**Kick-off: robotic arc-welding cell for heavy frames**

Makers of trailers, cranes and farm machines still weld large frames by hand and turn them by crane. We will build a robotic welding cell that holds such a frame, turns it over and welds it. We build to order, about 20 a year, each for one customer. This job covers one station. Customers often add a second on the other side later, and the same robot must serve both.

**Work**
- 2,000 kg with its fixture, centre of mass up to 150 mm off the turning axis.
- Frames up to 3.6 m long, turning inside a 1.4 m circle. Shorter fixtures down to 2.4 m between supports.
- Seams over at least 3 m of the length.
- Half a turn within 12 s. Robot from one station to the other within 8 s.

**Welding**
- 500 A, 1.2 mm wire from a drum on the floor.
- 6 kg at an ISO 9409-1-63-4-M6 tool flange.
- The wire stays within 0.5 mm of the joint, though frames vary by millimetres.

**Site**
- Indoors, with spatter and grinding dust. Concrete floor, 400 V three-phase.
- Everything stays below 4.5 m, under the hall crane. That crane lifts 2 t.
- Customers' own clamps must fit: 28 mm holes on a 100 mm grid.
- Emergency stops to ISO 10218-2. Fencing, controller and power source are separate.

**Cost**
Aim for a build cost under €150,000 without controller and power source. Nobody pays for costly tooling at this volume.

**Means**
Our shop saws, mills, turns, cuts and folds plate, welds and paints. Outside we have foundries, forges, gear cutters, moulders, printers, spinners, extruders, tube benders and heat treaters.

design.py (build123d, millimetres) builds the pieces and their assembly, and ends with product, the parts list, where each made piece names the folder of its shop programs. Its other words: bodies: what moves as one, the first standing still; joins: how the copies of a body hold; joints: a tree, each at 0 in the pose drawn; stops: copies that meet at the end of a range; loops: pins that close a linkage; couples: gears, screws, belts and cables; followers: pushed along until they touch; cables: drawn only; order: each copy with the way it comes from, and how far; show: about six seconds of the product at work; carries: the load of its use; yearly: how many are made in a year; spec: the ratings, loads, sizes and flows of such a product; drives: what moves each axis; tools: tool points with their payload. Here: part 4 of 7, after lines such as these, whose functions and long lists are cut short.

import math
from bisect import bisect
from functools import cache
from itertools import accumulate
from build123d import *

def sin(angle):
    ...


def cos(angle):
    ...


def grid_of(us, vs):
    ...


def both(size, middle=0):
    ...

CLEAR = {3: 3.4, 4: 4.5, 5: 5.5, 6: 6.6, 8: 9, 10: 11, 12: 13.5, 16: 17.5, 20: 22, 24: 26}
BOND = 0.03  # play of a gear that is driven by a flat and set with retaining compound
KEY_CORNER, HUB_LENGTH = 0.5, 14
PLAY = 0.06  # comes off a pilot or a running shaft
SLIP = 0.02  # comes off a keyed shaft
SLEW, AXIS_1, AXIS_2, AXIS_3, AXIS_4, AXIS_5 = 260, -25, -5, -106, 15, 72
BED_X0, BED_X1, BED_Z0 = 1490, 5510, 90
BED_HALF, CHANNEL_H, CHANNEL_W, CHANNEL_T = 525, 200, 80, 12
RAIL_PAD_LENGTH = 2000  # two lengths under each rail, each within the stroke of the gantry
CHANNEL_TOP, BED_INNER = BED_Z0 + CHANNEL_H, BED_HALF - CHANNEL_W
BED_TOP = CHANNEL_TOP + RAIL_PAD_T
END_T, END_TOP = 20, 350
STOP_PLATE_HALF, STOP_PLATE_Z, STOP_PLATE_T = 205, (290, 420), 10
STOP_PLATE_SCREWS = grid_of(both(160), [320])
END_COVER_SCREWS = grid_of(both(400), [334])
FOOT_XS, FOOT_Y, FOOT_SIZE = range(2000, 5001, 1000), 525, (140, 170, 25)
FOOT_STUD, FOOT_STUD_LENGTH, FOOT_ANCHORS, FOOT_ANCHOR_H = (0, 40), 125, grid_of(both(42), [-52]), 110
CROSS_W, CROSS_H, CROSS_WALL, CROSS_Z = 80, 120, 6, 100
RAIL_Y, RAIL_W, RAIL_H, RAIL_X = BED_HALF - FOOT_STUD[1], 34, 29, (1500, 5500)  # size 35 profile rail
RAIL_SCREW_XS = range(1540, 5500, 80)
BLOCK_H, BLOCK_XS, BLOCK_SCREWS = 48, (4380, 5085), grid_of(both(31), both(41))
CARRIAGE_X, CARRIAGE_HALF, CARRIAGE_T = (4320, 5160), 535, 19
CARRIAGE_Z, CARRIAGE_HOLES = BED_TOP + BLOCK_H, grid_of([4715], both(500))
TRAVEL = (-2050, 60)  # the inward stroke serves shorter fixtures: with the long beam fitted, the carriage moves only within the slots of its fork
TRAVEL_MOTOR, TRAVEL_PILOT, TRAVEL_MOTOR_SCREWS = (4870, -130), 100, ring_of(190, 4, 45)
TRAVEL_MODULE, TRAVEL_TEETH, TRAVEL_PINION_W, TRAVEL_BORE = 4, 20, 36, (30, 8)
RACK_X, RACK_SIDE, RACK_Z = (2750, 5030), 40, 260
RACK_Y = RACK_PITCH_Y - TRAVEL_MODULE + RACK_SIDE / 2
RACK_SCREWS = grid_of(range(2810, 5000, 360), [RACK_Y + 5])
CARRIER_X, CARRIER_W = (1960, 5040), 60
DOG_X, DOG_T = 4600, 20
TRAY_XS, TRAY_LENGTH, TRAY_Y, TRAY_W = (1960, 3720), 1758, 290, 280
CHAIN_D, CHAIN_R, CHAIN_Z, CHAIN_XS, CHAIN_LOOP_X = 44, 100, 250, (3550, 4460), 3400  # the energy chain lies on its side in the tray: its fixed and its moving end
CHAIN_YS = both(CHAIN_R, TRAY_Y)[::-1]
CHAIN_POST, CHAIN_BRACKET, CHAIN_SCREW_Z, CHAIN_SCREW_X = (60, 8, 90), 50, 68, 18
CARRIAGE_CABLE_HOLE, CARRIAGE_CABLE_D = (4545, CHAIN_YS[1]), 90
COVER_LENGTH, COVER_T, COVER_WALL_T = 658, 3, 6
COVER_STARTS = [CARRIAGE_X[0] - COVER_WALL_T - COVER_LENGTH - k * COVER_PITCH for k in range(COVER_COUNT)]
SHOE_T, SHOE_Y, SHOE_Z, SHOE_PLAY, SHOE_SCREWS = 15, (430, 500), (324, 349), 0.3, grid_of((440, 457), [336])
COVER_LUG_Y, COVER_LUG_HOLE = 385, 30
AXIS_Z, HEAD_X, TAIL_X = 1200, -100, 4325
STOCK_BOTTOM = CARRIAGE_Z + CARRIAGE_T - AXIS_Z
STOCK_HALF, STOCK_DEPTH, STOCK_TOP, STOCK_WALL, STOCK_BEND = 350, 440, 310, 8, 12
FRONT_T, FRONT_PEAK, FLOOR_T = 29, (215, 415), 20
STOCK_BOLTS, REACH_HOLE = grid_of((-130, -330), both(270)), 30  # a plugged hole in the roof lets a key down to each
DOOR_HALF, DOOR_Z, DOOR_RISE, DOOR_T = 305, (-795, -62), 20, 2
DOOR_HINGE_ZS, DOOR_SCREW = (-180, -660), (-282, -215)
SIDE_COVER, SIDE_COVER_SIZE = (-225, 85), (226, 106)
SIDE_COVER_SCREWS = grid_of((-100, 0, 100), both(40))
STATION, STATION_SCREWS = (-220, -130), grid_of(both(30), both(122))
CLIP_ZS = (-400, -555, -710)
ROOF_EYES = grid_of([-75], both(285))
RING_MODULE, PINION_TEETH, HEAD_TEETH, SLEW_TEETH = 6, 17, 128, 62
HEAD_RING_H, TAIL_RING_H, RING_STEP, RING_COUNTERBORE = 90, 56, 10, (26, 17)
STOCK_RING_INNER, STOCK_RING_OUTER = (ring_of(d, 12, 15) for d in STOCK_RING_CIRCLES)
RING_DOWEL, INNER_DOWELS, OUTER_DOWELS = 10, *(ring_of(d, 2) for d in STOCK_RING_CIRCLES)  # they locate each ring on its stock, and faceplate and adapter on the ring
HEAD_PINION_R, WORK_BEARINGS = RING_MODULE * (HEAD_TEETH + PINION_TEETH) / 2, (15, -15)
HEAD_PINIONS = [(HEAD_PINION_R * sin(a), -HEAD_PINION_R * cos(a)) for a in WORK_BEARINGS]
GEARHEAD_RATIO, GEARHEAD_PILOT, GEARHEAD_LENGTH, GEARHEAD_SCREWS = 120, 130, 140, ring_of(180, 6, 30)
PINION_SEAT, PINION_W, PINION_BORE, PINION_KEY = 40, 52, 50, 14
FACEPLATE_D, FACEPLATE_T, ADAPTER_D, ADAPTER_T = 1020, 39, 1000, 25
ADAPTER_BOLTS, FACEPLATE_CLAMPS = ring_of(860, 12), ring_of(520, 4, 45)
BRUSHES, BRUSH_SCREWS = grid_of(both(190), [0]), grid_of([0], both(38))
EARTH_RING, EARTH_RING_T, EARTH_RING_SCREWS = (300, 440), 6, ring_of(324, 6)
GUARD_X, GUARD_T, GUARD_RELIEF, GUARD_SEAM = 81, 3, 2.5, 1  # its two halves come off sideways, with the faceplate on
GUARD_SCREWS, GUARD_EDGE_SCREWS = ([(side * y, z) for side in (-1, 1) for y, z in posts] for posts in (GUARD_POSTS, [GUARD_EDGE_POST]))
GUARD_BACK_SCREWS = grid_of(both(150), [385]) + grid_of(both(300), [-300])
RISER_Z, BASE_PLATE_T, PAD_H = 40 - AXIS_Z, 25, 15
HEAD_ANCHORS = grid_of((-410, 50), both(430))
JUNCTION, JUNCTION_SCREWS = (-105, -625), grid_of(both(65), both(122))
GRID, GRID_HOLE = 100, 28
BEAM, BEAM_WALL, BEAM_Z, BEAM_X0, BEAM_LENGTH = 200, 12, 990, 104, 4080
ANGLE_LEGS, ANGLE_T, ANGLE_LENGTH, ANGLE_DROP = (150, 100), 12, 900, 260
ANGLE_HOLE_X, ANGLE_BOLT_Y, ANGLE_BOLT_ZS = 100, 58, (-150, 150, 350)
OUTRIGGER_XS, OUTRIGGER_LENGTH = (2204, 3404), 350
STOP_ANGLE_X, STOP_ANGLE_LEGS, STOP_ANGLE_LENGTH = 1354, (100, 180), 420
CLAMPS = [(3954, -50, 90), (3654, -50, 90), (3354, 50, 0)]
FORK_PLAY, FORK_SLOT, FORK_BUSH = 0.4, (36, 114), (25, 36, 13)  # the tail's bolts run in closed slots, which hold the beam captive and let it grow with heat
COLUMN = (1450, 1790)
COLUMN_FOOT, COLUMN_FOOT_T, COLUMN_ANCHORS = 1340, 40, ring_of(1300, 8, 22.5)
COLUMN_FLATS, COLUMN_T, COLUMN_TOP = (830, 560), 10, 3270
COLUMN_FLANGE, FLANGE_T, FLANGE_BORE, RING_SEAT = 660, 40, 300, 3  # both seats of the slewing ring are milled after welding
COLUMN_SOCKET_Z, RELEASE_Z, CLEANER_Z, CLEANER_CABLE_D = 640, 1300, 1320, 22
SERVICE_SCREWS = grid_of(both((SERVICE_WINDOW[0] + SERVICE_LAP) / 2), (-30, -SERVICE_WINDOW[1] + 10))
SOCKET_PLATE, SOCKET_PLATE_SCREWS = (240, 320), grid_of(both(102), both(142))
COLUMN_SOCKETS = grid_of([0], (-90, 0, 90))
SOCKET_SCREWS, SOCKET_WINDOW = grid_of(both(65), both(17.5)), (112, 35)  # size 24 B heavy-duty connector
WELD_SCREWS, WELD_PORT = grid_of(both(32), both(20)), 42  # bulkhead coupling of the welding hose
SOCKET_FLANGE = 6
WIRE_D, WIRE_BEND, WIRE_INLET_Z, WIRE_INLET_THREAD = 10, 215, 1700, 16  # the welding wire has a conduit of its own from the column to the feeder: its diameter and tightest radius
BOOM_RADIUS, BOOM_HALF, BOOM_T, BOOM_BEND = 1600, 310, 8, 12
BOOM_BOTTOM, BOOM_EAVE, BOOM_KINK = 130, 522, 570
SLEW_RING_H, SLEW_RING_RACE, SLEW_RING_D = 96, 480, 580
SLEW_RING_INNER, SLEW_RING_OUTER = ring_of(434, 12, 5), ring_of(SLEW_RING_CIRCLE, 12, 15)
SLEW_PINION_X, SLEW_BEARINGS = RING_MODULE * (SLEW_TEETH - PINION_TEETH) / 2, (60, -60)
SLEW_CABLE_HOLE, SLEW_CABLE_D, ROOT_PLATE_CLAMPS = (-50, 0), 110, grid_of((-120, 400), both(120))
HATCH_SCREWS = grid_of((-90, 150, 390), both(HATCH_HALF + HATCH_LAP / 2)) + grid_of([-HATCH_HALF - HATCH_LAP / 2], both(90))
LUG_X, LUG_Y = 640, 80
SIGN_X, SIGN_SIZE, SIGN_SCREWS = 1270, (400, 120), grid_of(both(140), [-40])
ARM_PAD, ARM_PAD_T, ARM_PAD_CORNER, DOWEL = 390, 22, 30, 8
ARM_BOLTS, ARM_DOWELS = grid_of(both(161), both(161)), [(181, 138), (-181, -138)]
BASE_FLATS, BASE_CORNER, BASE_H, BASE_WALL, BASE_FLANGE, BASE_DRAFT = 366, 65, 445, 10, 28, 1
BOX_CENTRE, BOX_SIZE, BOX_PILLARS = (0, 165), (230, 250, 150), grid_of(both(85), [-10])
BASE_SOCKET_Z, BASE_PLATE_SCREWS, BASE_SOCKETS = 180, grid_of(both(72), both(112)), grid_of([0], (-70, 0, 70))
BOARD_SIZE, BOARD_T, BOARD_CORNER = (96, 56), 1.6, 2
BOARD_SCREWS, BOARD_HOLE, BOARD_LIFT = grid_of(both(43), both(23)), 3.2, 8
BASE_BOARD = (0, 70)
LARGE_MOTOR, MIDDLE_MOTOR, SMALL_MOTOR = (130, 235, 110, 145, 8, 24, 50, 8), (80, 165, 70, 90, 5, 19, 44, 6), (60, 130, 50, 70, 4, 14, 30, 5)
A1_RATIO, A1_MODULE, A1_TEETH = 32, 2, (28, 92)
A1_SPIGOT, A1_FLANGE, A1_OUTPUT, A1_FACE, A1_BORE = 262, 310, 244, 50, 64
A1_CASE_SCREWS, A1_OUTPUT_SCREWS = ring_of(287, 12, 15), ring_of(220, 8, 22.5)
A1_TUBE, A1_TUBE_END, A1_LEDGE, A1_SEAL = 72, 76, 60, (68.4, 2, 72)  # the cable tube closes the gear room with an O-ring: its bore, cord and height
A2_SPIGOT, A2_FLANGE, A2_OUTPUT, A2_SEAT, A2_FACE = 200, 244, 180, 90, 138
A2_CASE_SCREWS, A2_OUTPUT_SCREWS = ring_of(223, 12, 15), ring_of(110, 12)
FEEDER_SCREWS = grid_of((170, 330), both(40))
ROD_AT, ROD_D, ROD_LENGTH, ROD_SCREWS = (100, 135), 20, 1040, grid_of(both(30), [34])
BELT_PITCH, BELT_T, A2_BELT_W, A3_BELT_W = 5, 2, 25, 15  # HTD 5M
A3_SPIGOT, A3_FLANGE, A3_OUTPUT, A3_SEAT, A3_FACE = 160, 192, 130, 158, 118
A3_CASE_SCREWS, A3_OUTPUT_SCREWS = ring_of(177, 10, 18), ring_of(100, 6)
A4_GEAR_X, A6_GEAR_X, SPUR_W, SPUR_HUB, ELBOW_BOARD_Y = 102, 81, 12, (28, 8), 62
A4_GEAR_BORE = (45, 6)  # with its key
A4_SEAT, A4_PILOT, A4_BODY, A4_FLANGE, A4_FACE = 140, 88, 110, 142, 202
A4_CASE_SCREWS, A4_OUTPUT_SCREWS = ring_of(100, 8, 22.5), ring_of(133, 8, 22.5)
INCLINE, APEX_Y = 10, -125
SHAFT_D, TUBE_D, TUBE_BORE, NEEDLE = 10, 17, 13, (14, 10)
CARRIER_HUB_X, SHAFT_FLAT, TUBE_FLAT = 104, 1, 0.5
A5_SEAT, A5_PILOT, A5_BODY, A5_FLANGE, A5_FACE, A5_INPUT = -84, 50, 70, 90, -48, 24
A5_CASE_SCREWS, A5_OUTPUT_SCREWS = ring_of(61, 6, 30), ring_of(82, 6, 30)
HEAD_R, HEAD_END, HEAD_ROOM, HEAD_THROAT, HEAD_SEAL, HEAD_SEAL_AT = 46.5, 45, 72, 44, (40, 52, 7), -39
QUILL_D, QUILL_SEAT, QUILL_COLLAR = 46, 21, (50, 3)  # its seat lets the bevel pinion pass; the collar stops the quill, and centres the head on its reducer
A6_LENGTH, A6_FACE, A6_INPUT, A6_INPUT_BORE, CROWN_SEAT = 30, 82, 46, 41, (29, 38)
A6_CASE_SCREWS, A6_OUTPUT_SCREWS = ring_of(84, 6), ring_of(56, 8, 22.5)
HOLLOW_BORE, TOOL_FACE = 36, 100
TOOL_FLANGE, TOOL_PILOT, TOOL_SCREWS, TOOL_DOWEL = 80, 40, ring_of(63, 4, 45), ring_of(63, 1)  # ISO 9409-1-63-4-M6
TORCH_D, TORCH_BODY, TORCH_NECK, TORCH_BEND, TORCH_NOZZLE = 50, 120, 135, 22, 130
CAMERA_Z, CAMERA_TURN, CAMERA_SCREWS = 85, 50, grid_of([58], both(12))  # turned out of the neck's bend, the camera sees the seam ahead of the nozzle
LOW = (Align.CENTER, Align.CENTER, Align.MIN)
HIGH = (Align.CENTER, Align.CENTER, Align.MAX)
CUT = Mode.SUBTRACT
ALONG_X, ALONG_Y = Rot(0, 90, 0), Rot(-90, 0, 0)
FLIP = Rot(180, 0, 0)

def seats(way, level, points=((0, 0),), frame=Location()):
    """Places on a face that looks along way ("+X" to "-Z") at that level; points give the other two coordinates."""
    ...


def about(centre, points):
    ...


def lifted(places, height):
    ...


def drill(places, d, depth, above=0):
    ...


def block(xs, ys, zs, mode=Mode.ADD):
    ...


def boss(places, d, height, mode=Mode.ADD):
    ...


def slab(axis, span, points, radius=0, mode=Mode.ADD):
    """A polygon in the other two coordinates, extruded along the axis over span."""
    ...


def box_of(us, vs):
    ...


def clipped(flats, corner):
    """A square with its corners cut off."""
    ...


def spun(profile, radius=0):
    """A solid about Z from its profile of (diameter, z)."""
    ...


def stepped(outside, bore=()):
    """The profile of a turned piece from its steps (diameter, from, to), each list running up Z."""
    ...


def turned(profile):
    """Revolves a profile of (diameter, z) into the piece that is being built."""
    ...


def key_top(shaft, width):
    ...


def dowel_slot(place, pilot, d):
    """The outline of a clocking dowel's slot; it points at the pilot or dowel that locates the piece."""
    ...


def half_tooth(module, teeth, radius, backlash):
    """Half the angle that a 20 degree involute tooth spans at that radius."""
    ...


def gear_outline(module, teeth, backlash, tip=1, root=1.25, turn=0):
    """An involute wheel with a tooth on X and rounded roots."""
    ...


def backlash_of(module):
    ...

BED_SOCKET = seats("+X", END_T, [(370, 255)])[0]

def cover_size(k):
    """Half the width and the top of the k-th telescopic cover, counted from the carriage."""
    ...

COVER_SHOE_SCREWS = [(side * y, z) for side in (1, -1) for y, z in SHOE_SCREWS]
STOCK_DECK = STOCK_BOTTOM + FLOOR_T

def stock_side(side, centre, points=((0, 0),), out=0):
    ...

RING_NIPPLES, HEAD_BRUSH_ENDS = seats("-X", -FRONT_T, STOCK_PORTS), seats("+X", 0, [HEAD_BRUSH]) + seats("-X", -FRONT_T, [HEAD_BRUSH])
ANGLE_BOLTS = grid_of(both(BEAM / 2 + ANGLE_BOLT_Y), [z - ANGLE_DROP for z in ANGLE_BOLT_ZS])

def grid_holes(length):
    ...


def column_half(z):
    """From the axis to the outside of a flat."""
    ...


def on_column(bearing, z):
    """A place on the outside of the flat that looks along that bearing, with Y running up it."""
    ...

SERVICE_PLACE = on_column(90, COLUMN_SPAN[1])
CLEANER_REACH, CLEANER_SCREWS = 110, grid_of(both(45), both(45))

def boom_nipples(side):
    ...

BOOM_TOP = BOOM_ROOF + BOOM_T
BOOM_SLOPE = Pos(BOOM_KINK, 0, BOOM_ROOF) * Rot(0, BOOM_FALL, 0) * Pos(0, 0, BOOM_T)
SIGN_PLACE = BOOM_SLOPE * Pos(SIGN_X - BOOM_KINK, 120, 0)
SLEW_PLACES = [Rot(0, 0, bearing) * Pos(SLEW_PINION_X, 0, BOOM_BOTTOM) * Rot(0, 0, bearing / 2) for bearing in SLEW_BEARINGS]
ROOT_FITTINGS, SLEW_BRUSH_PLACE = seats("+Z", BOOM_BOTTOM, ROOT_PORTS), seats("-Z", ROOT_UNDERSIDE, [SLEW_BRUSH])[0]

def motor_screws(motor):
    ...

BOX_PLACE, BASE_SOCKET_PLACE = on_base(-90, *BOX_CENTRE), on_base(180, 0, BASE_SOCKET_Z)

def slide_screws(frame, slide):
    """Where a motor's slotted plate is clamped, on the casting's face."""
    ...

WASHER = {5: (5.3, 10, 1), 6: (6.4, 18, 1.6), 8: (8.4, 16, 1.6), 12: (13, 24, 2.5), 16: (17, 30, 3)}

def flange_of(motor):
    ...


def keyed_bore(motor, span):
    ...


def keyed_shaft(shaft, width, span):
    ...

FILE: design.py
@cache
def rail_block():
    half = RAIL_W / 2 + 0.03
    side = [(half, 7.5), (half, 11.02), (half - 5, 15.02), (half - 5, 18.98), (half, 22.98), (half, RAIL_H + 0.03)]
    outside = [(50, BLOCK_H), (50, BLOCK_H - 18), (35, BLOCK_H - 22), (35, 7.5)]
    with BuildPart() as part:
        slab("X", both(56), outside + side + [(-y, z) for y, z in (outside + side)[::-1]])
        drill(seats("+Z", BLOCK_H, BLOCK_SCREWS), 10, 24)
    return part.part


TRAVEL_PINION_Z = RACK_Z + 2 - CARRIAGE_Z - CARRIAGE_T


@cache
def gear_motor():
    """Helical gear motor with a brake, standing on its flange."""
    with BuildPart() as part:
        slab("Z", (0, 12), box_of(both(84), both(84)), 10)
        slab("Z", (12, 72), clipped(166, 46), 8)
        slab("Z", (72, 120), clipped(158, 42), 8)
        turned([(0, 120), (132, 120), (132, 128), (112, 128), (112, 232), (140, 232), (140, 325), (118, 345), (0, 345)])
        for turn in range(15, 360, 30):  # cooling ribs
            with Locations(Rot(0, 0, turn) * Pos(58, 0, 180)):
                Box(12, 4, 104)
        slab("Z", (135, 228), box_of((52, 118), both(50)), 8)  # terminal box
        Cylinder((TRAVEL_PILOT - PLAY) / 2, 6, align=HIGH)
        drill(seats("+Z", 12, TRAVEL_MOTOR_SCREWS), CLEAR[10], 12)
        add(spun(stepped([(40.1, -6, 30), (110.2, 30, 60)])), mode=CUT)
    return part.part


@cache
def gear_motor_shaft():
    shoulder = TRAVEL_PINION_Z + TRAVEL_PINION_W
    with BuildPart() as part:
        turned(stepped([(TRAVEL_BORE[0] - 0.02, TRAVEL_PINION_Z + 1, shoulder), (40, shoulder, 30.1), (110, 30.1, 59.9)]))
        keyed_shaft(*TRAVEL_BORE, (TRAVEL_PINION_Z + 3, shoulder - 2))
        drill(seats("-Z", TRAVEL_PINION_Z + 1), 10, 24)
    return part.part


def reducer_case(spigot, flange, race, depth, height, flange_t, screws, thread):
    """A cycloidal reducer's case: its flange lies on z = 0, and its spigot, with the O-ring's groove, points down."""
    with BuildPart() as part:
        fit = spigot - PLAY
        groove = [(fit, -12), (spigot - 4.8, -12), (spigot - 4.8, -8), (fit, -8)]
        turned([(fit - 2, -depth), (fit, 1 - depth), *groove, (fit, 0), (flange, 0), (flange, flange_t), (race + 14, flange_t), (race + 14, height), (race + 0.1, height),
                (race + 0.1, 10.1), (race + 8.1, 10.1), (race + 8.1, -4.1), (race + 0.1, -4.1), (race + 0.1, -depth)])
        drill(seats("+Z", flange_t, screws), CLEAR[thread], flange_t)
    return part.part


def reducer_carrier(race, pilot, span):
    return [(race, span[0]), (race, -4), (race + 8, -4), (race + 8, 10), (race, 10), (race, span[1] - 8), (pilot - PLAY, span[1] - 8), (pilot - PLAY, span[1])]


A1_DEPTH = 32


@cache
def a1_case():
    return reducer_case(A1_SPIGOT, A1_FLANGE, A1_OUTPUT + 1, A1_DEPTH, 38, 22, A1_CASE_SCREWS, 10)


@cache
def a1_output():
    fit, root, (low, high) = A1_TUBE - PLAY, A1_SEAL[0] + 0.4, both(1.3, A1_SEAL[2])
    tube = [(fit, 9.9), (fit, low), (root, low), (root, high), (fit, high), (fit, A1_TUBE_END - 1), (fit - 1, A1_TUBE_END), (A1_BORE, A1_TUBE_END)]  # keeps the cables off the fast centre gear
    with BuildPart() as part:
        turned([*reducer_carrier(A1_OUTPUT + 1, A1_OUTPUT, (-A1_DEPTH, A1_FACE)), (100.1, A1_FACE), (100.1, 20.1), (110.1, 20.1), (110.1, 9.9), *tube, (A1_BORE, -A1_DEPTH)])
        drill(seats("+Z", A1_FACE, A1_OUTPUT_SCREWS), CLEAR[12], A1_FACE + A1_DEPTH)
    return part.part


@cache
def a1_centre_gear():
    with BuildPart() as part:
        extrude(gear_outline(A1_MODULE, A1_TEETH[1], backlash_of(A1_MODULE), turn=180 / A1_TEETH[1]).moved(Pos(0, 0, A1_FACE + 2)), amount=14, dir=(0, 0, 1))
        turned(stepped([(110, 10, 20), (100, 20, A1_FACE + 2)]))
        drill(seats("+Z", A1_FACE + 16), A1_TUBE + 1, 60)
    return part.part


A2_DEPTH, A3_DEPTH = 45, 19
A2_HEIGHT, A3_HEIGHT = A2_FACE - A2_SEAT, A3_SEAT - A3_FACE


@cache
def a2_case():
    return reducer_case(A2_SPIGOT, A2_FLANGE, A2_OUTPUT + 1, A2_DEPTH, 38, 22, A2_CASE_SCREWS, 10)


def input_room(shaft, depth):
    add(spun(stepped([(shaft + 0.1, -depth, -10), (60.1, -10, 10)])), mode=CUT)


@cache
def a2_output():
    with BuildPart() as part:
        turned([(0, -A2_DEPTH), *reducer_carrier(A2_OUTPUT + 1, A2_OUTPUT, (-A2_DEPTH, A2_HEIGHT)), (0, A2_HEIGHT)])
        input_room(LARGE_MOTOR[5], A2_DEPTH)
        drill(seats("+Z", A2_HEIGHT, A2_OUTPUT_SCREWS), 12, 24)
    return part.part


@cache
def reducer_input(motor, length):
    """Its end is that of the motor's shaft."""
    with BuildPart() as part:
        turned(stepped([(motor[5] - SLIP, -length, -9.9), (60, -9.9, 9.9)]))
        keyed_shaft(motor[5], motor[7], (2 - length, 30 - length))
    return part.part


@cache
def a3_case():
    return reducer_case(A3_SPIGOT, A3_FLANGE, A3_OUTPUT + 1, A3_DEPTH, 32, 18, A3_CASE_SCREWS, 8)


@cache
def a3_output():
    with BuildPart() as part:
        turned([(0, -A3_DEPTH), *reducer_carrier(A3_OUTPUT + 1, A3_OUTPUT, (-A3_DEPTH, A3_HEIGHT)), (0, A3_HEIGHT)])
        input_room(MIDDLE_MOTOR[5], A3_DEPTH)
        drill(seats("+Z", A3_HEIGHT, A3_OUTPUT_SCREWS), CLEAR[10], A3_HEIGHT + A3_DEPTH)
        drill(seats("-Z", -A3_DEPTH, A3_OUTPUT_SCREWS), 17, 11)
    return part.part


def pulley_radius(teeth):
    return teeth * BELT_PITCH / math.tau - 0.57


def hub_screw(motor):
    """A pulley's set screw: its place on the hub, its thread, and the hub's wall over the key."""
    shaft, width = motor[5], motor[7]
    radius, thread = shaft - 1, {8: 6, 6: 5}[width]
    return seats("+X", radius, [(0, -1 - HUB_LENGTH / 2)]), thread, radius - key_top(shaft, width) - 0.2


@cache
def pulley(teeth, motor, width, flanged):
    """Only the motor's pulley has flanges, so that the belt slips on over the other."""
    radius, (screw, thread, _) = pulley_radius(teeth), hub_screw(motor)
    hub = screw[0].position.X
    with BuildPart() as part:
        with BuildSketch():
            Circle(radius)
            with PolarLocations(radius - 0.5, teeth):
                Circle(1.55, mode=CUT)
        extrude(amount=width + 2)
        if flanged:
            boss(seats("+Z", -1) + seats("+Z", width + 2), 2 * radius + 6, 1)
        boss(seats("-Z", 0), 2 * hub, HUB_LENGTH + 1)
        keyed_bore(motor, (-HUB_LENGTH - 1, width + 3))
        drill(screw, thread, hub)
    return part.part


@cache
def belt(teeth, span, width):
    """A toothed belt round a pulley on the origin and one further along X."""
    with BuildPart() as part:
        for grow, mode in ((BELT_T, Mode.ADD), (0.02, CUT)):
            a, b = (pulley_radius(n) + grow for n in teeth)
            lean = math.degrees(math.asin((b - a) / span))
            ends = [(-a * sin(lean), a * cos(lean)), (span - b * sin(lean), b * cos(lean))]
            with BuildSketch(Plane.XY.offset(1)):
                with BuildLine():
                    ThreePointArc(ends[0], (-a, 0), (ends[0][0], -ends[0][1]))
                    ThreePointArc(ends[1], (span + b, 0), (ends[1][0], -ends[1][1]))
                    for side in (1, -1):
                        Line(*[(x, side * y) for x, y in ends])
                make_face()
            extrude(amount=width, dir=(0, 0, 1), mode=mode)
    return part.part


def wave_case(body_d, race, pilot, length, shaft):
    """The circular spline of a hollow strain-wave reducer, seated on z = 0; the outer ring of its crossed roller bearing is the groove."""
    turned([(shaft + 0.1, -4), (pilot - PLAY, -4), (pilot - PLAY, 0), (body_d, 0), (body_d, length), (race + 0.1, length), (race + 0.1, length - 3), (race + 8.1, length - 3), (race + 8.1, length - 9), (race + 0.1, length - 9), (race + 0.1, 4), (shaft + 0.1, 4)])


def wave_output(race, flange, length, face, shaft):
    """The flexspline with the output flange."""
    turned([(race - 4, 5), (race, 5), (race, length - 8.95), (race + 8, length - 8.95), (race + 8, length - 3.05), (race, length - 3.05), (race, length + 0.5), (flange, length + 0.5), (flange, face), (shaft + 0.1, face), (shaft + 0.1, length - 5), (race - 4, length - 5)])


def wave_generator(race, length, shaft, bore, seat, end):
    """Its gear sits on the seat and stops at a collar."""
    turned(stepped([(shaft, *seat), (shaft + 5, seat[1], seat[1] + 2), (shaft, seat[1] + 2, 4.1), (race - 4.2, 4.1, length - 5.1), (shaft, length - 5.1, end)], [(bore, seat[0], end)]))


A4_LENGTH, A5_LENGTH = A4_FACE - A4_SEAT - 16.5, A5_FACE - A5_SEAT - 10.5
A4_RACE, A5_RACE, A6_RACE = 88, 48, 64


@cache
def a4_case():
    with BuildPart() as part:
        wave_case(A4_BODY, A4_RACE, A4_PILOT, A4_LENGTH, A4_GEAR_BORE[0])
        drill(seats("-Z", 0, A4_CASE_SCREWS), 5, 13)
    return part.part


@cache
def a4_output():
    face = A4_FACE - A4_SEAT
    with BuildPart() as part:
        wave_output(A4_RACE, A4_FLANGE, A4_LENGTH, face, A4_GEAR_BORE[0])
        drill(seats("+Z", face, A4_OUTPUT_SCREWS), CLEAR[5], face - A4_LENGTH)
    return part.part


@cache
def a4_generator():
    start = A4_GEAR_X - A4_SEAT
    with BuildPart() as part:
        wave_generator(A4_RACE, A4_LENGTH, A4_GEAR_BORE[0], 36, (start, start + SPUR_W), A4_FACE - A4_SEAT - 2)
        keyed_shaft(*A4_GEAR_BORE, (start + 1, start + SPUR_W - 1))
    return part.part


@cache
def a5_case():
    with BuildPart() as part:
        wave_case(A5_BODY, A5_RACE, A5_PILOT, A5_LENGTH, A5_INPUT)
        drill(seats("-Z", 0, A5_CASE_SCREWS), 4, 10.4)
    return part.part


@cache
def a5_output():
    face = A5_FACE - A5_SEAT
    with BuildPart() as part:
        wave_output(A5_RACE, A5_FLANGE, A5_LENGTH, face, A5_INPUT)
        drill(seats("+Z", face, A5_OUTPUT_SCREWS), CLEAR[3], face - A5_LENGTH)
        drill(seats("+Z", face), QUILL_COLLAR[0], QUILL_COLLAR[1] + 0.1)
    return part.part


@cache
def a5_generator():
    seat = (APEX_Y + 20 - A5_SEAT, APEX_Y + 32 - A5_SEAT)
    with BuildPart() as part:
        wave_generator(A5_RACE, A5_LENGTH, A5_INPUT, TUBE_D + 1, seat, A5_FACE - A5_SEAT - 4)
        block((A5_INPUT / 2 - TUBE_FLAT, A5_INPUT), both(A5_INPUT / 2), seat, CUT)
    return part.part


A6_HEIGHT = A6_FACE - HEAD_END


@cache
def a6_case():
    with BuildPart() as part:
        wave_case(2 * HEAD_R, A6_RACE, HEAD_ROOM, A6_LENGTH, A6_INPUT)
        drill(seats("+Z", A6_LENGTH, A6_CASE_SCREWS), CLEAR[4], A6_LENGTH)
    return part.part


@cache
def a6_output():
    with BuildPart() as part:
        wave_output(A6_RACE, HEAD_ROOM, A6_LENGTH, A6_HEIGHT, A6_INPUT)
        drill(seats("+Z", A6_HEIGHT, A6_OUTPUT_SCREWS), 4, 10)
    return part.part


@cache
def a6_generator():
    seat = [z - HEAD_END for z in CROWN_SEAT]
    with BuildPart() as part:
        wave_generator(A6_RACE, A6_LENGTH, A6_INPUT, A6_INPUT_BORE, seat, A6_HEIGHT - 6)
        block((A6_INPUT / 2 - TUBE_FLAT, A6_INPUT), both(A6_INPUT / 2), seat, CUT)
    return part.part


@cache
def bevel_gear(module, teeth, cone, width, bore, hub, back, clock, level):
    """A straight bevel gear with its apex on the origin and its hub up Z to back; cone is the pitch angle. Toward clock its bore has a flat for one at that level.
    The shop has no bevel generator, so these are cut to order and bought."""
    radius = module * teeth / 2
    reach, virtual = radius / sin(cone), teeth / cos(cone)
    on_back = lambda h: (radius + h * cos(cone), reach * cos(cone) - h * sin(cone))
    flank = []
    for h in (-1.25 * module, -0.4 * module, 0.3 * module, module):
        r, z = on_back(h)
        flank.append((r / z, half_tooth(module, virtual, module * virtual / 2 + h, 0.12 * module) / cos(cone) * (module * virtual / 2 + h) * cos(cone) / r))
    corners = [(slope, 360 * k / teeth + a) for k in range(teeth) for slope, a in [(s, -a) for s, a in flank] + flank[::-1]]
    shrink = 1 - width / reach
    tip, root = on_back(1.2 * module), on_back(-1.6 * module)
    toe, heel = [tuple(shrink * v for v in p) for p in (root, tip)], [tip, root]
    profile = [(bore / 2, toe[0][1]), *toe, *heel, (hub / 2, root[1]), (hub / 2, back), (bore / 2, back)] if back > root[1] else [(bore / 2, toe[0][1]), *toe, *heel, (bore / 2, root[1])]
    with BuildPart() as part:
        turned([(2 * r, z) for r, z in profile])
        ends = [Wire.make_polygon([(s * z * cos(a), s * z * sin(a), z) for s, a in corners]) for z in (toe[1][1] - 0.5, max(back, root[1]) + 0.5)]
        sides = [Face(Wire.make_polygon([a, b, d, c])) for a, b, c, d in zip(*(p[k:] + p[:k] for p in ([e.start_point() for e in w.order_edges()] for w in ends) for k in (0, 1)))]
        add(Solid(Shell([*sides, *map(Face, ends)])), mode=Mode.INTERSECT)
        filler = Pos(0, 0, profile[0][1]) * Cylinder(bore / 2, profile[-1][1] - profile[0][1], align=LOW, mode=Mode.PRIVATE)
        add(Rot(0, 0, clock) * split(filler, Plane.YZ.offset(level + BOND / 2), mode=Mode.PRIVATE))
    return part.part


# ---------------------------------------------------------------- Welding gear and fittings, bought

TORCH_BEND_PLACE = Pos(0, 0, TORCH_BODY + TORCH_NECK - 30) * Pos(80, 0, 0) * Rot(0, TORCH_BEND, 0) * Pos(-80, 0, 0)
TORCH_TIP = TORCH_BEND_PLACE * Pos(0, 0, TORCH_NOZZLE + 15)


@cache
def torch_mount():
    """Collision sensor with the torch's socket."""
    with BuildPart() as part:
        turned([(HOLLOW_BORE, -3.5), (TOOL_PILOT - PLAY, -3.5), (TOOL_PILOT - PLAY, 0), (TOOL_FLANGE, 0), (TOOL_FLANGE, 7), (TORCH_D - PLAY, 7), (TORCH_D - PLAY, 40), (TORCH_D - 6, 42), (TORCH_D - 6, 48), (TORCH_D - PLAY, 50),
                (TORCH_D - PLAY, TORCH_BODY - 18), (34, TORCH_BODY), (0, TORCH_BODY), (0, 20), (HOLLOW_BORE, 20)])
        drill(seats("+Z", 7, TOOL_SCREWS), CLEAR[6], 7)
        extrude(dowel_slot(*seats("+Z", 7, [*TOOL_DOWEL, (0, 0)]), 6), amount=-7, mode=CUT)
    return part.part


@cache
def torch_neck():
    start = TORCH_BODY + TORCH_NECK - 30
    with BuildPart() as part:
        boss(seats("+Z", TORCH_BODY), 22, start - TORCH_BODY)
        with BuildSketch(Plane.XY.offset(start)):
            Circle(11)
        revolve(axis=Axis((80, 0, start), (0, 1, 0)), revolution_arc=TORCH_BEND)
        boss([TORCH_BEND_PLACE], 22, 45)
    return part.part


@cache
def torch_nozzle():
    return spun([(0, 45), (30, 45), (30, 100), (22, TORCH_NOZZLE), (17, TORCH_NOZZLE), (17, 105), (8, 105), (6, TORCH_NOZZLE), (1.6, TORCH_NOZZLE), (1.6, TORCH_NOZZLE + 15), (0, TORCH_NOZZLE + 15)])


@cache
def seam_camera():
    with BuildPart() as part:
        slab("Z", (12, 112), box_of((38, 88), both(24)), 6)
        drill(seats("+Z", 112, [(52, 0), (74, 0)]), 14, 2)
        drill(seats("-Z", 12, CAMERA_SCREWS), 4, 11)
    return part.part


FEEDER_BODY = (185, 315)


@cache
def wire_feeder():
    with BuildPart() as part:
        slab("Z", (0, 5), box_of((FEEDER_SCREWS[0][0] - 10, FEEDER_SCREWS[-1][0] + 10), both(52)), 6)
        slab("Z", (5, 135), box_of(FEEDER_BODY, both(95)), 12)
        boss(seats("+X", FEEDER_BODY[1], [(0, 80)]), 48, 30)
        drill(seats("+Z", 5, FEEDER_SCREWS), CLEAR[6], 5)
    return part.part


BALANCER_SCREW = seats("-Y", -ROD_D)


@cache
def balancer():
    """Spring balancer; its hanger slips over the rod and is held by a set screw, and its drum hangs along +Y."""
    with BuildPart() as part:
        boss(seats("+Z", -10), 2 * ROD_D, 20)
        block(both(5), (10, 60), both(8))
        with Locations(Pos(0, 125, 0) * ALONG_X):
            add(spun([(0, -38), (50, -38), (56, -30), (128, -30), (144, -20), (144, 20), (128, 30), (56, 30), (50, 38), (0, 38)]))
        drill(seats("+Z", 10), ROD_D + PLAY, 20)
        drill(BALANCER_SCREW, 6, ROD_D)
    return part.part


@cache
def station_box():
    with BuildPart() as part:
        slab("Z", (0, 3), box_of(both(42), both(132)), 4)
        slab("Z", (3, 68), box_of(both(42), both(114)), 8)
        drill(seats("+Z", 3, STATION_SCREWS), CLEAR[5], 3)
        boss(seats("-Y", -114, [(0, 42)]), 36, 55)
    return part.part


@cache
def release_box():
    """A key switch, and a button for each axis of the arm."""
    with BuildPart() as part:
        slab("Z", (0, 3), box_of(both(42), both(132)), 4)
        slab("Z", (3, 68), box_of(both(42), both(114)), 8)
        boss(seats("+Z", 68, [(0, 74), *grid_of(both(18), (16, -32, -80))]), 29, 9)
        drill(seats("+Z", 3, STATION_SCREWS), CLEAR[5], 3)
        drill(seats("-Z", 0), CLEANER_CABLE_D, 20)
    return part.part


@cache
def stop_button():
    return spun([(0, 0), (28, 0), (28, 16), (42, 16), (42, 26), (30, 33), (0, 34)])


@cache
def stop_collar():
    with BuildPart() as part:
        slab("Z", (0, 2), box_of(both(34), both(34)), 4)
    return part.part


@cache
def push_button():
    return spun([(0, 0), (29, 0), (29, 9), (23, 9), (23, 13), (0, 13)])


@cache
def junction_box():
    with BuildPart() as part:
        slab("Z", (0, 3), box_of(both(75), both(132)), 4)
        slab("Z", (3, 100), box_of(both(75), both(112)), 8)
        drill(seats("+Z", 96), 100, 96)
        drill(seats("+Z", 3, JUNCTION_SCREWS), CLEAR[6], 3)
    return part.part


BRUSH_REACH = HEAD_RING_H - EARTH_RING_T


@cache
def earth_brush():
    return spun(stepped([(20, -FRONT_T - 20, -FRONT_T - 6), (34, -FRONT_T - 6, BRUSH_REACH)]))


@cache
def brush_holder():
    """Insulates the brush from the housing, so that no welding current passes the bearings or the protective earth."""
    with BuildPart() as part:
        slab("Z", (0, 8), box_of(both(26), both(48)), 10)
        turned(stepped([(46, -FRONT_T - 6, BRUSH_REACH - 14)]))
        drill(seats("+Z", BRUSH_REACH), 34, BRUSH_REACH + FRONT_T + 6)
        drill(seats("+Z", 8, BRUSH_SCREWS), CLEAR[8], 8)
    return part.part


@cache
def clamp_post():
    return spun(stepped([(GRID_HOLE - 0.1, -24, 0), (42, 0, 12), (28, 12, 310)]))


@cache
def clamp_slider():
    with BuildPart() as part:
        slab("Z", (0, 46), box_of(both(23), (-24, 46)), 8)
        drill(seats("+Z", 46), 28, 46)
    return part.part


@cache
def clamp_arm():
    with BuildPart() as part:
        boss(seats("+Y", 46, [(0, 23)]), 26, 130)
        with Locations((0, 160)):
            add(spun([(0, -38), (30, -38), (30, -30), (16, -26), (16, 62), (0, 62)]))
    return part.part


@cache
def torch_cleaner():
    with BuildPart() as part:
        slab("Z", (0, 8), box_of(both(58), both(58)), 8)
        turned([(0, 8), (104, 8), (104, 70), (84, 90), (84, 130), (0, 130)])
        drill(seats("+Z", 8, CLEANER_SCREWS), CLEAR[8], 8)
    return part.part


@cache
def cleaner_reamer():
    return spun([(0, 130), (44, 130), (44, 200), (30, 212), (0, 212)])


# ---------------------------------------------------------------- Where every copy lies, body by body

PLACES, BODIES = {}, {}


def place(body_name, piece, *places):
    for at in places:
        PLACES.setdefault(piece, []).append(at)
        BODIES.setdefault(body_name, []).append(f"{piece}-{len(PLACES[piece])}")


def within(frame, places):
    return [frame * at for at in places]


def pattern(frame, points, z=0):
    return [frame * Pos(*p, z) for p in points]


SOCKETS = []


def socket(body_name, places):
    """Power, signals and, where there is a third, the welding hose."""
    SOCKETS.extend(places)
    for frame, (piece, screws) in zip(places, [("Cable socket", SOCKET_SCREWS)] * 2 + [("Weld coupling", WELD_SCREWS)]):
        place(body_name, piece, frame)
        place(body_name, "Socket screw", *pattern(frame, screws, SOCKET_FLANGE))


def chain_end(body_name, post, face):
    place(body_name, "Chain post", post)
    place(body_name, "Chain bracket", face)
    place(body_name, "Chain screw", *pattern(face, grid_of(both(CHAIN_SCREW_X), [0]), 4))


def clocked(frame, like):
    """The frame, turned about its Z until its X is that of the other: a key then lies in its slot."""
    return Location(Plane(frame.position, Plane(like).x_dir, Plane(frame).z_dir))


def clock(gear, shaft):
    """Where a shaft's flat lies, as its gear sees it."""
    way = Plane(PLACES[gear][0].inverse() * PLACES[shaft][0]).x_dir
    return round(math.degrees(math.atan2(way.Y, way.X)), 4)


def motor(name, fixed, turning, frame, size, hub=None, screw=None):
    place(fixed, f"{name} stator", frame)
    place(turning, f"{name} rotor", clocked(frame, hub or frame))
    place(fixed, screw or f"{name} screw", *pattern(frame * FLIP, motor_screws(size), flange_of(size)))


def set_screw(body_name, piece, hub, tip, length, z):
    """On the hub's +X, with its tip on the key or flat."""
    place(body_name, piece, *seats("+X", tip + length, [(0, z)], hub))


def belt_drive(name, axis, fixed, motor_place, size, slide, line, span, width, case, screw_length):
    """Slotted plate, pulleys and belt between a motor and the input of its reducer."""
    clamps, driven = lifted(slide_screws(motor_place, slide), slide[1]), line * Pos(span, 0, width + 2) * FLIP
    place(fixed, f"{name} slide", motor_place)
    place(fixed, f"{name} slide washer", *clamps)
    place(fixed, f"{name} slide screw", *lifted(clamps, WASHER[slide[2]][2]))
    place(fixed, f"{name} belt", line)
    place(f"{axis} input", f"{name} input", clocked(case, driven))
    for owner, piece, at in ((f"{axis} rotor", f"{name} motor pulley", line), (f"{axis} input", f"{name} pulley", driven)):
        place(owner, piece, at)
        set_screw(owner, f"{name} set screw", at, key_top(size[5], size[7]), screw_length, -1 - HUB_LENGTH / 2)


def ring_drive(name, fixed, frame, turn):
    """Motor, gearhead and pinion of a toothed slewing ring; frame is on the gearhead's flange."""
    shaft = frame * Rot(0, 0, turn)
    place(fixed, "Gearhead case", frame)
    place(fixed, "Gearhead screw", *pattern(frame * FLIP, GEARHEAD_SCREWS, 16))
    place(f"{name} pinion", "Gearhead output", shaft)
    place(f"{name} pinion", "Ring pinion", shaft * Pos(0, 0, PINION_SEAT))
    place(f"{name} pinion", "Ring pinion washer", shaft * Pos(0, 0, PINION_SEAT + PINION_W))
    place(f"{name} pinion", "Ring pinion bolt", shaft * Pos(0, 0, PINION_SEAT + PINION_W + 5))
    place(f"{name} rotor", "Gearhead input", frame)
    motor("Large motor", fixed, f"{name} rotor", frame * Pos(0, 0, -GEARHEAD_LENGTH), LARGE_MOTOR)


def board(body_name, frame):
    place(body_name, "Board spacer", *pattern(frame, BOARD_SCREWS))
    place(body_name, "Brake board", frame * Pos(0, 0, BOARD_LIFT))
    place(body_name, "Board screw", *pattern(frame, BOARD_SCREWS, BOARD_LIFT + BOARD_T))


WORLD = Location()

# Bed
BED_MID = BED_Z0 + CHANNEL_H / 2
FEET = [Pos(x, side * FOOT_Y, 0) * Rot(0, 0, 90 + 90 * side) for side in (-1, 1) for x in FOOT_XS]
place("frame", "Bed channel", *(Pos((BED_X0 + BED_X1) / 2, 0, BED_MID) * Rot(0, 0, turn) * Pos(0, -BED_INNER, 0) * Rot(90, 0, 0) for turn in (0, 180)))
place("frame", "Cross member", *(Pos(x, 0, CROSS_Z + CROSS_H / 2) for x in FOOT_XS))
place("frame", "Rail pad", *(Pos(x, 0, CHANNEL_TOP) * Rot(0, 0, turn) for turn in (180, 0) for x in both(RAIL_PAD_LENGTH / 2, sum(RAIL_X) / 2)))
place("frame", "Bed end", Pos(BED_X0 - END_T, 0, 0))
place("frame", "Socket end", Pos(BED_X1, 0, 0))
socket("frame", [Pos(BED_X1, 0, 0) * BED_SOCKET])
place("frame", "Stop plate", Pos(BED_X0 - END_T - STOP_PLATE_T, 0, 0))
place("frame", "Stop plate bolt", *seats("-X", BED_X0 - END_T - STOP_PLATE_T, STOP_PLATE_SCREWS))
place("frame", "Earth stud", *seats("-X", BED_X1, [(270, 315)]))
place("frame", "Rack carrier", WORLD)
place("frame", "Cable tray", *(Pos(x, TRAY_Y, CROSS_Z + CROSS_H) for x in TRAY_XS))
TRAY_FLOOR = CROSS_Z + CROSS_H + 2
CHAIN_FACES = (CHAIN_YS[0] + CHAIN_BRACKET / 2, CHAIN_YS[1] - CHAIN_BRACKET / 2)
chain_end("frame", Pos(CHAIN_XS[0], CHAIN_FACES[0], TRAY_FLOOR), seats("-Y", CHAIN_FACES[0], [(CHAIN_XS[0], TRAY_FLOOR + CHAIN_SCREW_Z)])[0])
STOP_Y = RACK_Y + CARRIER_W / 2
place("frame", "Travel stop", Pos(DOG_X + TRAVEL[0] - DOG_T, STOP_Y, RACK_Z - RACK_SIDE), Pos(DOG_X + TRAVEL[1] + DOG_T, STOP_Y, RACK_Z - RACK_SIDE))
place("frame", "Foot", *FEET)
place("frame", "Bed anchor", *(at for foot in FEET for at in pattern(foot, FOOT_ANCHORS, FOOT_ANCHOR_H)))
place("frame", "Bed anchor nut", *(at for foot in FEET for at in pattern(foot, FOOT_ANCHORS, FOOT_SIZE[2])))
place("frame", "Levelling stud", *(foot * Pos(*FOOT_STUD, FOOT_STUD_LENGTH + 1) for foot in FEET))
place("frame", "Lock nut", *(foot * Pos(*FOOT_STUD, FOOT_SIZE[2]) for foot in FEET))
place("frame", "Levelling nut", *(foot * Pos(*FOOT_STUD, BED_Z0) * FLIP for foot in FEET), *(foot * Pos(*FOOT_STUD, BED_Z0 + CHANNEL_T) for foot in FEET))
place("frame", "Rail", *(Pos(0, y, BED_TOP) for y in both(RAIL_Y)))
place("frame", "Rail screw", *seats("+Z", BED_TOP + RAIL_H - 12, grid_of(RAIL_SCREW_XS, both(RAIL_Y))))
place("frame", "Rail cap", *seats("+Z", BED_TOP + RAIL_H, grid_of(RAIL_SCREW_XS, both(RAIL_Y))))
place("frame", "Rack", WORLD)
place("frame", "Rack screw", *seats("+Z", RACK_Z + RACK_SIDE, RACK_SCREWS))

# Telescopic covers: the first is fast to the carriage, the last to the bed
COVER_BODIES = ["carriage", *(f"cover {k}" for k in range(2, len(COVER_STARTS))), "frame"]

for k, (owner, start) in enumerate(zip(COVER_BODIES, COVER_STARTS)):
    place(owner, f"Deck cover {k + 1}", Pos(start, 0, 0))
    place(owner, f"Cover wall {k + 1}", Pos(start + COVER_LENGTH, 0, 0))
    place(owner, "Cover shoe", *(Pos(start + COVER_LENGTH - SHOE_T / 2, 0, 0) * Rot(0, 0, turn) for turn in (0, 180)))
    place(owner, "Shoe screw", *seats("+X", start + COVER_LENGTH + COVER_WALL_T, COVER_SHOE_SCREWS))
    if owner != "frame":
        place(owner, "Wiper", Pos(start, 0, cover_size(k)[1] - COVER_T))
        place(owner, "Cover catch", Pos(start, 0, cover_size(k)[1] - COVER_T))
place("frame", "Cover end", WORLD)
place("frame", "Cover end screw", *seats("-X", BED_X0 - END_T, END_COVER_SCREWS))

# Carriage
DECK = CARRIAGE_Z + CARRIAGE_T
BLOCKS = grid_of(BLOCK_XS, both(RAIL_Y))
TRAVEL_DRIVE = Pos(*TRAVEL_MOTOR, DECK)
TRAVEL_SHAFT = TRAVEL_DRIVE * Rot(0, 0, 90)
place("carriage", "Rail block", *seats("+Z", BED_TOP, BLOCKS))
place("carriage", "Carriage", WORLD)
place("carriage", "Carriage dog", Pos(DOG_X, STOP_Y + 4, CARRIAGE_Z - 88))
place("carriage", "Carriage grommet", Pos(*CARRIAGE_CABLE_HOLE, DECK))
chain_end("carriage", Pos(CHAIN_XS[1], CHAIN_FACES[1], CARRIAGE_Z) * FLIP, seats("+Y", CHAIN_FACES[1], [(CHAIN_XS[1], CARRIAGE_Z - CHAIN_SCREW_Z)])[0] * Rot(0, 0, 180))
place("carriage", "Block screw", *seats("+Z", DECK, [p for at in BLOCKS for p in about(at, BLOCK_SCREWS)]))
place("carriage", "Cover lug", *(Pos(CARRIAGE_X[0], y, DECK) for y in both(COVER_LUG_Y)))
place("carriage", "Cover lug screw", *(Pos(CARRIAGE_X[0] + COVER_LUG_HOLE, y, DECK + 6) for y in both(COVER_LUG_Y)))
place("carriage", "Travel motor", TRAVEL_DRIVE)
place("carriage", "Travel motor screw", *pattern(TRAVEL_DRIVE, TRAVEL_MOTOR_SCREWS, 12))
place("travel pinion", "Travel motor shaft", TRAVEL_SHAFT)
place("travel pinion", "Travel pinion", TRAVEL_SHAFT * Pos(0, 0, TRAVEL_PINION_Z))
place("travel pinion", "Travel pinion washer", TRAVEL_SHAFT * Pos(0, 0, TRAVEL_PINION_Z) * FLIP)
place("travel pinion", "Travel pinion screw", TRAVEL_SHAFT * Pos(0, 0, TRAVEL_PINION_Z - 5) * FLIP)

# Both stocks
HEAD = Pos(HEAD_X, 0, AXIS_Z)
TAIL = Pos(TAIL_X, 0, AXIS_Z) * Rot(0, 0, 180)
HEAD_PLATE, TAIL_PLATE = HEAD * Pos(HEAD_RING_H, 0, 0), TAIL * Pos(TAIL_RING_H, 0, 0)
STATIONS = []
for name, owner, turning, frame, plate, ring_h, side in (("Head", "frame", "work", HEAD, HEAD_PLATE, HEAD_RING_H, -1), ("Tail", "carriage", "tail plate", TAIL, TAIL_PLATE, TAIL_RING_H, 1)):
    place(owner, "Stock floor", frame * Pos(0, 0, STOCK_BOTTOM))
    place(owner, "Earth stud", frame * Pos(-330, 0, STOCK_DECK))
    place(owner, f"{name} front", frame)
    place(owner, f"{name} shell", frame)
    place(owner, "Stock roof", frame)
    place(owner, "Stock bolt", *seats("+Z", STOCK_DECK, STOCK_BOLTS, frame))
    place(owner, "Stock door", frame)
    place(owner, "Door hinge", *(frame * Pos(-STOCK_DEPTH, DOOR_HALF, z) for z in DOOR_HINGE_ZS))
    place(owner, "Door spacer", *seats("-X", -STOCK_DEPTH, [DOOR_SCREW], frame))
    place(owner, "Door screw", *seats("-X", -STOCK_DEPTH - DOOR_RISE, [DOOR_SCREW], frame))
    place(owner, "Roof plug", *seats("+Z", STOCK_TOP, STOCK_BOLTS, frame))
    place(owner, "Side cover", *within(frame, stock_side(side, SIDE_COVER)))
    place(owner, "Side cover screw", *within(frame, stock_side(side, SIDE_COVER, SIDE_COVER_SCREWS, 3)))
    place(owner, "Eye bolt" if name == "Head" else "Roof bolt", *seats("+Z", STOCK_TOP, ROOF_EYES, frame))
    place(owner, "Roof nut", *seats("-Z", STOCK_TOP - STOCK_WALL, ROOF_EYES, frame))
    station = frame * stock_side(side, STATION)[0] * Rot(0, 0, 90 + 90 * side)
    STATIONS.append(station)
    place(owner, "Button station", station)
    place(owner, "Station screw", *pattern(station, STATION_SCREWS, 3))
    place(owner, "Stop collar", station * Pos(0, 74, 68))
    place(owner, "Stop button", station * Pos(0, 74, 70))
    place(owner, "Push button", *pattern(station, [(0, 16), (0, -32), (-18, -80), (18, -80)], 68))
    clips = within(frame, stock_side(side, (STATION[0] + 20, 0), grid_of([0], CLIP_ZS)))
    place(owner, "Cable clip", *clips)
    place(owner, "Clip screw", *lifted(clips, 2))
    place(owner, f"{name} inner ring", frame * ALONG_X)
    place(owner, f"{name} ring screw", *seats("+X", ring_h - RING_STEP - RING_COUNTERBORE[1], STOCK_RING_INNER, frame))
    place(turning, f"{name} outer ring", frame * ALONG_X)
    place(owner, "Ring dowel", *seats("+X", -15, INNER_DOWELS, frame))
    place(owner, "Ring nipple", *within(frame, RING_NIPPLES))
    place(turning, "Faceplate dowel", *seats("+X", -16, OUTER_DOWELS, plate))
    place(turning, "Faceplate", plate)
    place(turning, "Faceplate screw", *seats("+X", FACEPLATE_T - RING_COUNTERBORE[1], STOCK_RING_OUTER, plate))
    place(turning, "Adapter plate", plate * Pos(FACEPLATE_T, 0, 0))
    place(turning, "Adapter screw", *seats("+X", FACEPLATE_T + ADAPTER_T, ADAPTER_BOLTS, plate))
    fork = BEAM / 2 + (FORK_PLAY if name == "Tail" else 0)
    place(turning, "Fork angle" if name == "Tail" else "Bracket angle", *(plate * Pos(FACEPLATE_T + ADAPTER_T, way * fork, -ANGLE_DROP) * Rot(90 - 90 * way, 0, 0) for way in (1, -1)))
    washers = seats("+X", FACEPLATE_T + ADAPTER_T + ANGLE_T, ANGLE_BOLTS, plate)
    place(turning, "Angle washer", *washers)
    place(turning, "Angle bolt", *lifted(washers, WASHER[16][2]))

# The beam is clamped between the head's angles. At the tail its bolts carry bushes, which run in the fork's slots
BEAM_ROWS = both(GRID / 2, BEAM_Z)
for x, grip in ((HEAD_X + HEAD_RING_H + FACEPLATE_T + ADAPTER_T + ANGLE_HOLE_X, ANGLE_T), (BEAM_X0 + grid_holes(BEAM_LENGTH)[-1], FORK_BUSH[2])):
    holes = grid_of([x], BEAM_ROWS)
    place("work", "Beam bolt", *seats("-Y", -BEAM / 2 - grip, holes))
    place("work", "Beam nut", *seats("+Y", BEAM / 2 + grip, holes))
    place("work", "Beam sleeve", *seats("+Y", -BEAM / 2, holes))
place("work", "Fork bush", *seats("-Y", -BEAM / 2, holes), *seats("+Y", BEAM / 2, holes))

# Headstock only
place("frame", "Base plate", HEAD)
place("frame", "Riser shell", HEAD)
place("frame", "Riser front", HEAD)
place("frame", "Riser top", HEAD * Pos(0, 0, STOCK_BOTTOM - FLOOR_T))
place("frame", "Levelling pad", *seats("+Z", -AXIS_Z, HEAD_ANCHORS, HEAD))
place("frame", "Head anchor", *seats("+Z", 90 - AXIS_Z, HEAD_ANCHORS, HEAD))
place("frame", "Head anchor nut", *seats("+Z", RISER_Z, HEAD_ANCHORS, HEAD))
WORK_DRIVES = [HEAD * Pos(-FRONT_T, *at) * ALONG_X * Rot(0, 0, math.copysign(90, at[0])) for at in HEAD_PINIONS]
for name, frame, bearing in zip(("work", "work counter"), WORK_DRIVES, WORK_BEARINGS):
    ring_drive(name, "frame", frame, math.copysign(90, bearing) + bearing * (1 + HEAD_TEETH / PINION_TEETH))
place("frame", "Lube brush", HEAD * HEAD_BRUSH_ENDS[0])
place("frame", "Ring nipple", HEAD * HEAD_BRUSH_ENDS[1])
place("frame", "Pinion guard", HEAD)
place("frame", "Far guard", HEAD)
place("frame", "Guard back", HEAD)
place("frame", "Guard back screw", *seats("+X", GUARD_T, GUARD_BACK_SCREWS, HEAD))
place("frame", "Guard spacer", *seats("+X", GUARD_T, sorted(GUARD_SCREWS + GUARD_EDGE_SCREWS), HEAD))
place("frame", "Guard screw", *seats("-X", -FRONT_T, GUARD_SCREWS, HEAD))
place("frame", "Guard edge screw", *seats("-X", 0, GUARD_EDGE_SCREWS, HEAD))
BRUSH_PLACES = seats("+X", 0, BRUSHES, HEAD)
place("frame", "Earth brush", *BRUSH_PLACES)
place("frame", "Brush holder", *BRUSH_PLACES)
place("frame", "Brush screw", *(at for frame in BRUSH_PLACES for at in pattern(frame, BRUSH_SCREWS, 8)))
JUNCTION_PLACE = HEAD * stock_side(1, JUNCTION)[0]
place("frame", "Junction box", JUNCTION_PLACE)
place("frame", "Junction screw", *pattern(JUNCTION_PLACE, JUNCTION_SCREWS, 3))
place("work", "Earth ring", HEAD_PLATE)
place("work", "Earth ring screw", *seats("-X", -EARTH_RING_T, EARTH_RING_SCREWS, HEAD_PLATE))

# Fixture
BEAM_TOP = BEAM_Z + BEAM / 2
place("work", "Beam", Pos(BEAM_X0, 0, BEAM_Z))
place("work", "Outrigger", *(Pos(x, side * BEAM / 2, BEAM_Z) * Rot(0, 0, 90 * side) for x in OUTRIGGER_XS for side in (-1, 1)))
place("work", "Outrigger end", *(at * Pos(OUTRIGGER_LENGTH, 0, 0) for at in PLACES["Outrigger"]))
place("work", "Table", Pos(OUTRIGGER_XS[0] + BEAM / 2, 0, BEAM_TOP + BEAM_WALL))
place("work", "Under angle", *(Pos(x, 0, BEAM_Z - BEAM / 2) * ALONG_Y for x in OUTRIGGER_XS))
STOP_ANGLE = Pos(STOP_ANGLE_X + 60, 0, BEAM_TOP) * Rot(0, 0, 180) * Rot(90, 0, 0)
place("work", "Stop angle", STOP_ANGLE)
place("work", "Beam bolt", *seats("+Z", BEAM_TOP + ANGLE_T, grid_of([STOP_ANGLE_X], both(GRID / 2))))
place("work", "Beam nut", *seats("-Z", BEAM_Z - BEAM / 2, grid_of([STOP_ANGLE_X], both(GRID / 2))))
place("work", "Beam sleeve", *seats("+Z", BEAM_Z - BEAM / 2, grid_of([STOP_ANGLE_X], both(GRID / 2))))
WORK_STOPS = seats("+Z", BEAM_TOP, grid_of(OUTRIGGER_XS, both(BEAM / 2 + 2.5 * GRID)))
place("work", "Work stop", *WORK_STOPS)
place("work", "Work stop bolt", *(at for frame in WORK_STOPS for at in pattern(frame, grid_of(both(GRID / 2), [0]), 25)))
place("work", "Work stop nut", *(at * FLIP for frame in WORK_STOPS for at in pattern(frame, grid_of(both(GRID / 2), [0]), -BEAM_WALL)))
CLAMP_PLACES = [Pos(x, y, BEAM_TOP) * Rot(0, 0, turn) for x, y, turn in CLAMPS]  # each is screwed down on the fixture, which cants and locks its post in the hole
place("work", "Clamp post", *CLAMP_PLACES)
place("work", "Clamp slider", *lifted(CLAMP_PLACES, 38))
place("work", "Clamp arm", *lifted(CLAMP_PLACES, 38))

# Column
TOWER = Pos(*COLUMN, 0)
COLUMN_PLATE = TOWER * on_column(90, COLUMN_SOCKET_Z)
CLEANER = TOWER * Rot(0, 0, -45) * Pos(column_half(CLEANER_Z - 10) + CLEANER_REACH, 0, CLEANER_Z)
place("frame", "Column foot", TOWER)
place("frame", "Earth stud", TOWER * Pos(0, 340, COLUMN_FOOT_T))
place("frame", "Cleaner grommet", TOWER * on_column(-45, CLEANER_Z + 40))
place("frame", "Column front", TOWER)
place("frame", "Column back", TOWER)
place("frame", "Gusset", *(TOWER * Rot(0, 0, 45 * k) for k in range(8)))
place("frame", "Column flange", TOWER)
place("frame", "Column anchor", *seats("+Z", 90, COLUMN_ANCHORS, TOWER))
place("frame", "Column anchor nut", *seats("+Z", COLUMN_FOOT_T, COLUMN_ANCHORS, TOWER))
place("frame", "Column socket plate", COLUMN_PLATE)
place("frame", "Socket plate screw", *pattern(COLUMN_PLATE, SOCKET_PLATE_SCREWS, 5))
socket("frame", pattern(COLUMN_PLATE, COLUMN_SOCKETS, 5))
place("frame", "Cleaner shelf", CLEANER)
place("frame", "Torch cleaner", CLEANER)
place("frame", "Cleaner reamer", CLEANER)
place("frame", "Cleaner screw", *pattern(CLEANER, CLEANER_SCREWS, 8))
RELEASE = TOWER * on_column(90, RELEASE_Z)
place("frame", "Release station", RELEASE)
place("frame", "Release screw", *pattern(RELEASE, STATION_SCREWS, 3))
place("frame", "Service cover", TOWER * SERVICE_PLACE)
place("frame", "Service cover screw", *pattern(TOWER * SERVICE_PLACE, SERVICE_SCREWS, 3))
place("frame", "Wire inlet", TOWER * on_column(90, WIRE_INLET_Z))
place("frame", "Slew inner ring", TOWER * Pos(0, 0, COLUMN_TOP - RING_SEAT))
place("frame", "Slew ring screw", *seats("+Z", COLUMN_TOP - RING_SEAT + SLEW_RING_H - RING_STEP - RING_COUNTERBORE[1], SLEW_RING_INNER, TOWER))

# Boom
BOOM = TOWER * Pos(0, 0, COLUMN_TOP) * Rot(0, 0, SLEW)
SLEW_DRIVES = [BOOM * at * FLIP for at in SLEW_PLACES]
place("boom", "Slew outer ring", BOOM * Pos(0, 0, -RING_SEAT))
for name in ("Root plate", "Boom floor", "Boom left", "Boom right", "Root diaphragm", "Front diaphragm", "Root hood", "Front hood", "Hatch"):
    place("boom", name, BOOM)
place("boom", "Earth stud", BOOM * Pos(-150, 0, BOOM_BOTTOM))
place("boom", "Cable grip", BOOM * Pos(*SLEW_CABLE_HOLE, BOOM_BOTTOM))
place("boom", "Boom skirt", BOOM, BOOM * Rot(0, 0, 180))
place("boom", "Arm pad", BOOM * Pos(BOOM_RADIUS, 0, BOOM_BOTTOM))
place("boom", "Lifting lug", *(BOOM * BOOM_SLOPE * Pos(LUG_X - BOOM_KINK, y, 0) * Rot(0, 0, 90) for y in both(LUG_Y)))
place("boom", "Boom screw", *seats("-Z", RING_STEP - RING_SEAT + RING_COUNTERBORE[1], SLEW_RING_OUTER, BOOM))
place("boom", "Grease nipple", *within(BOOM, boom_nipples(1) + boom_nipples(-1)))
place("boom", "Grease fitting", *within(BOOM, ROOT_FITTINGS))
place("boom", "Lube brush", BOOM * SLEW_BRUSH_PLACE)
place("boom", "Hatch screw", *seats("+Z", BOOM_TOP + 3, HATCH_SCREWS, BOOM))
place("boom", "Sign", BOOM * SIGN_PLACE)
place("boom", "Sign screw", *pattern(BOOM * SIGN_PLACE, SIGN_SCREWS, 2))
for name, frame, bearing in zip(("slew", "counter"), SLEW_DRIVES, SLEW_BEARINGS):
    ring_drive(name, "boom", frame, (SLEW + bearing) * SLEW_TEETH / PINION_TEETH + bearing / 2)

# Arm base
BASE = BOOM * Pos(BOOM_RADIUS, 0, BOOM_BOTTOM - ARM_PAD_T) * FLIP
BASE_TOP = BASE * Pos(0, 0, BASE_H)
BOX, BASE_PLATE = BASE * BOX_PLACE, BASE * BASE_SOCKET_PLACE
place("boom", "Arm base", BASE)
place("boom", "Arm bolt", *pattern(BASE, ARM_BOLTS, BASE_FLANGE))
place("boom", "Arm dowel", *pattern(BASE, ARM_DOWELS, -16))
place("boom", "Base socket plate", BASE_PLATE)
place("boom", "Socket plate screw", *pattern(BASE_PLATE, BASE_PLATE_SCREWS, 5))
socket("boom", pattern(BASE_PLATE, BASE_SOCKETS, 5))
board("boom", BOX * Pos(*BASE_BOARD))
place("boom", "Box pillar", *pattern(BOX, BOX_PILLARS))
place("boom", "Base box", BOX)
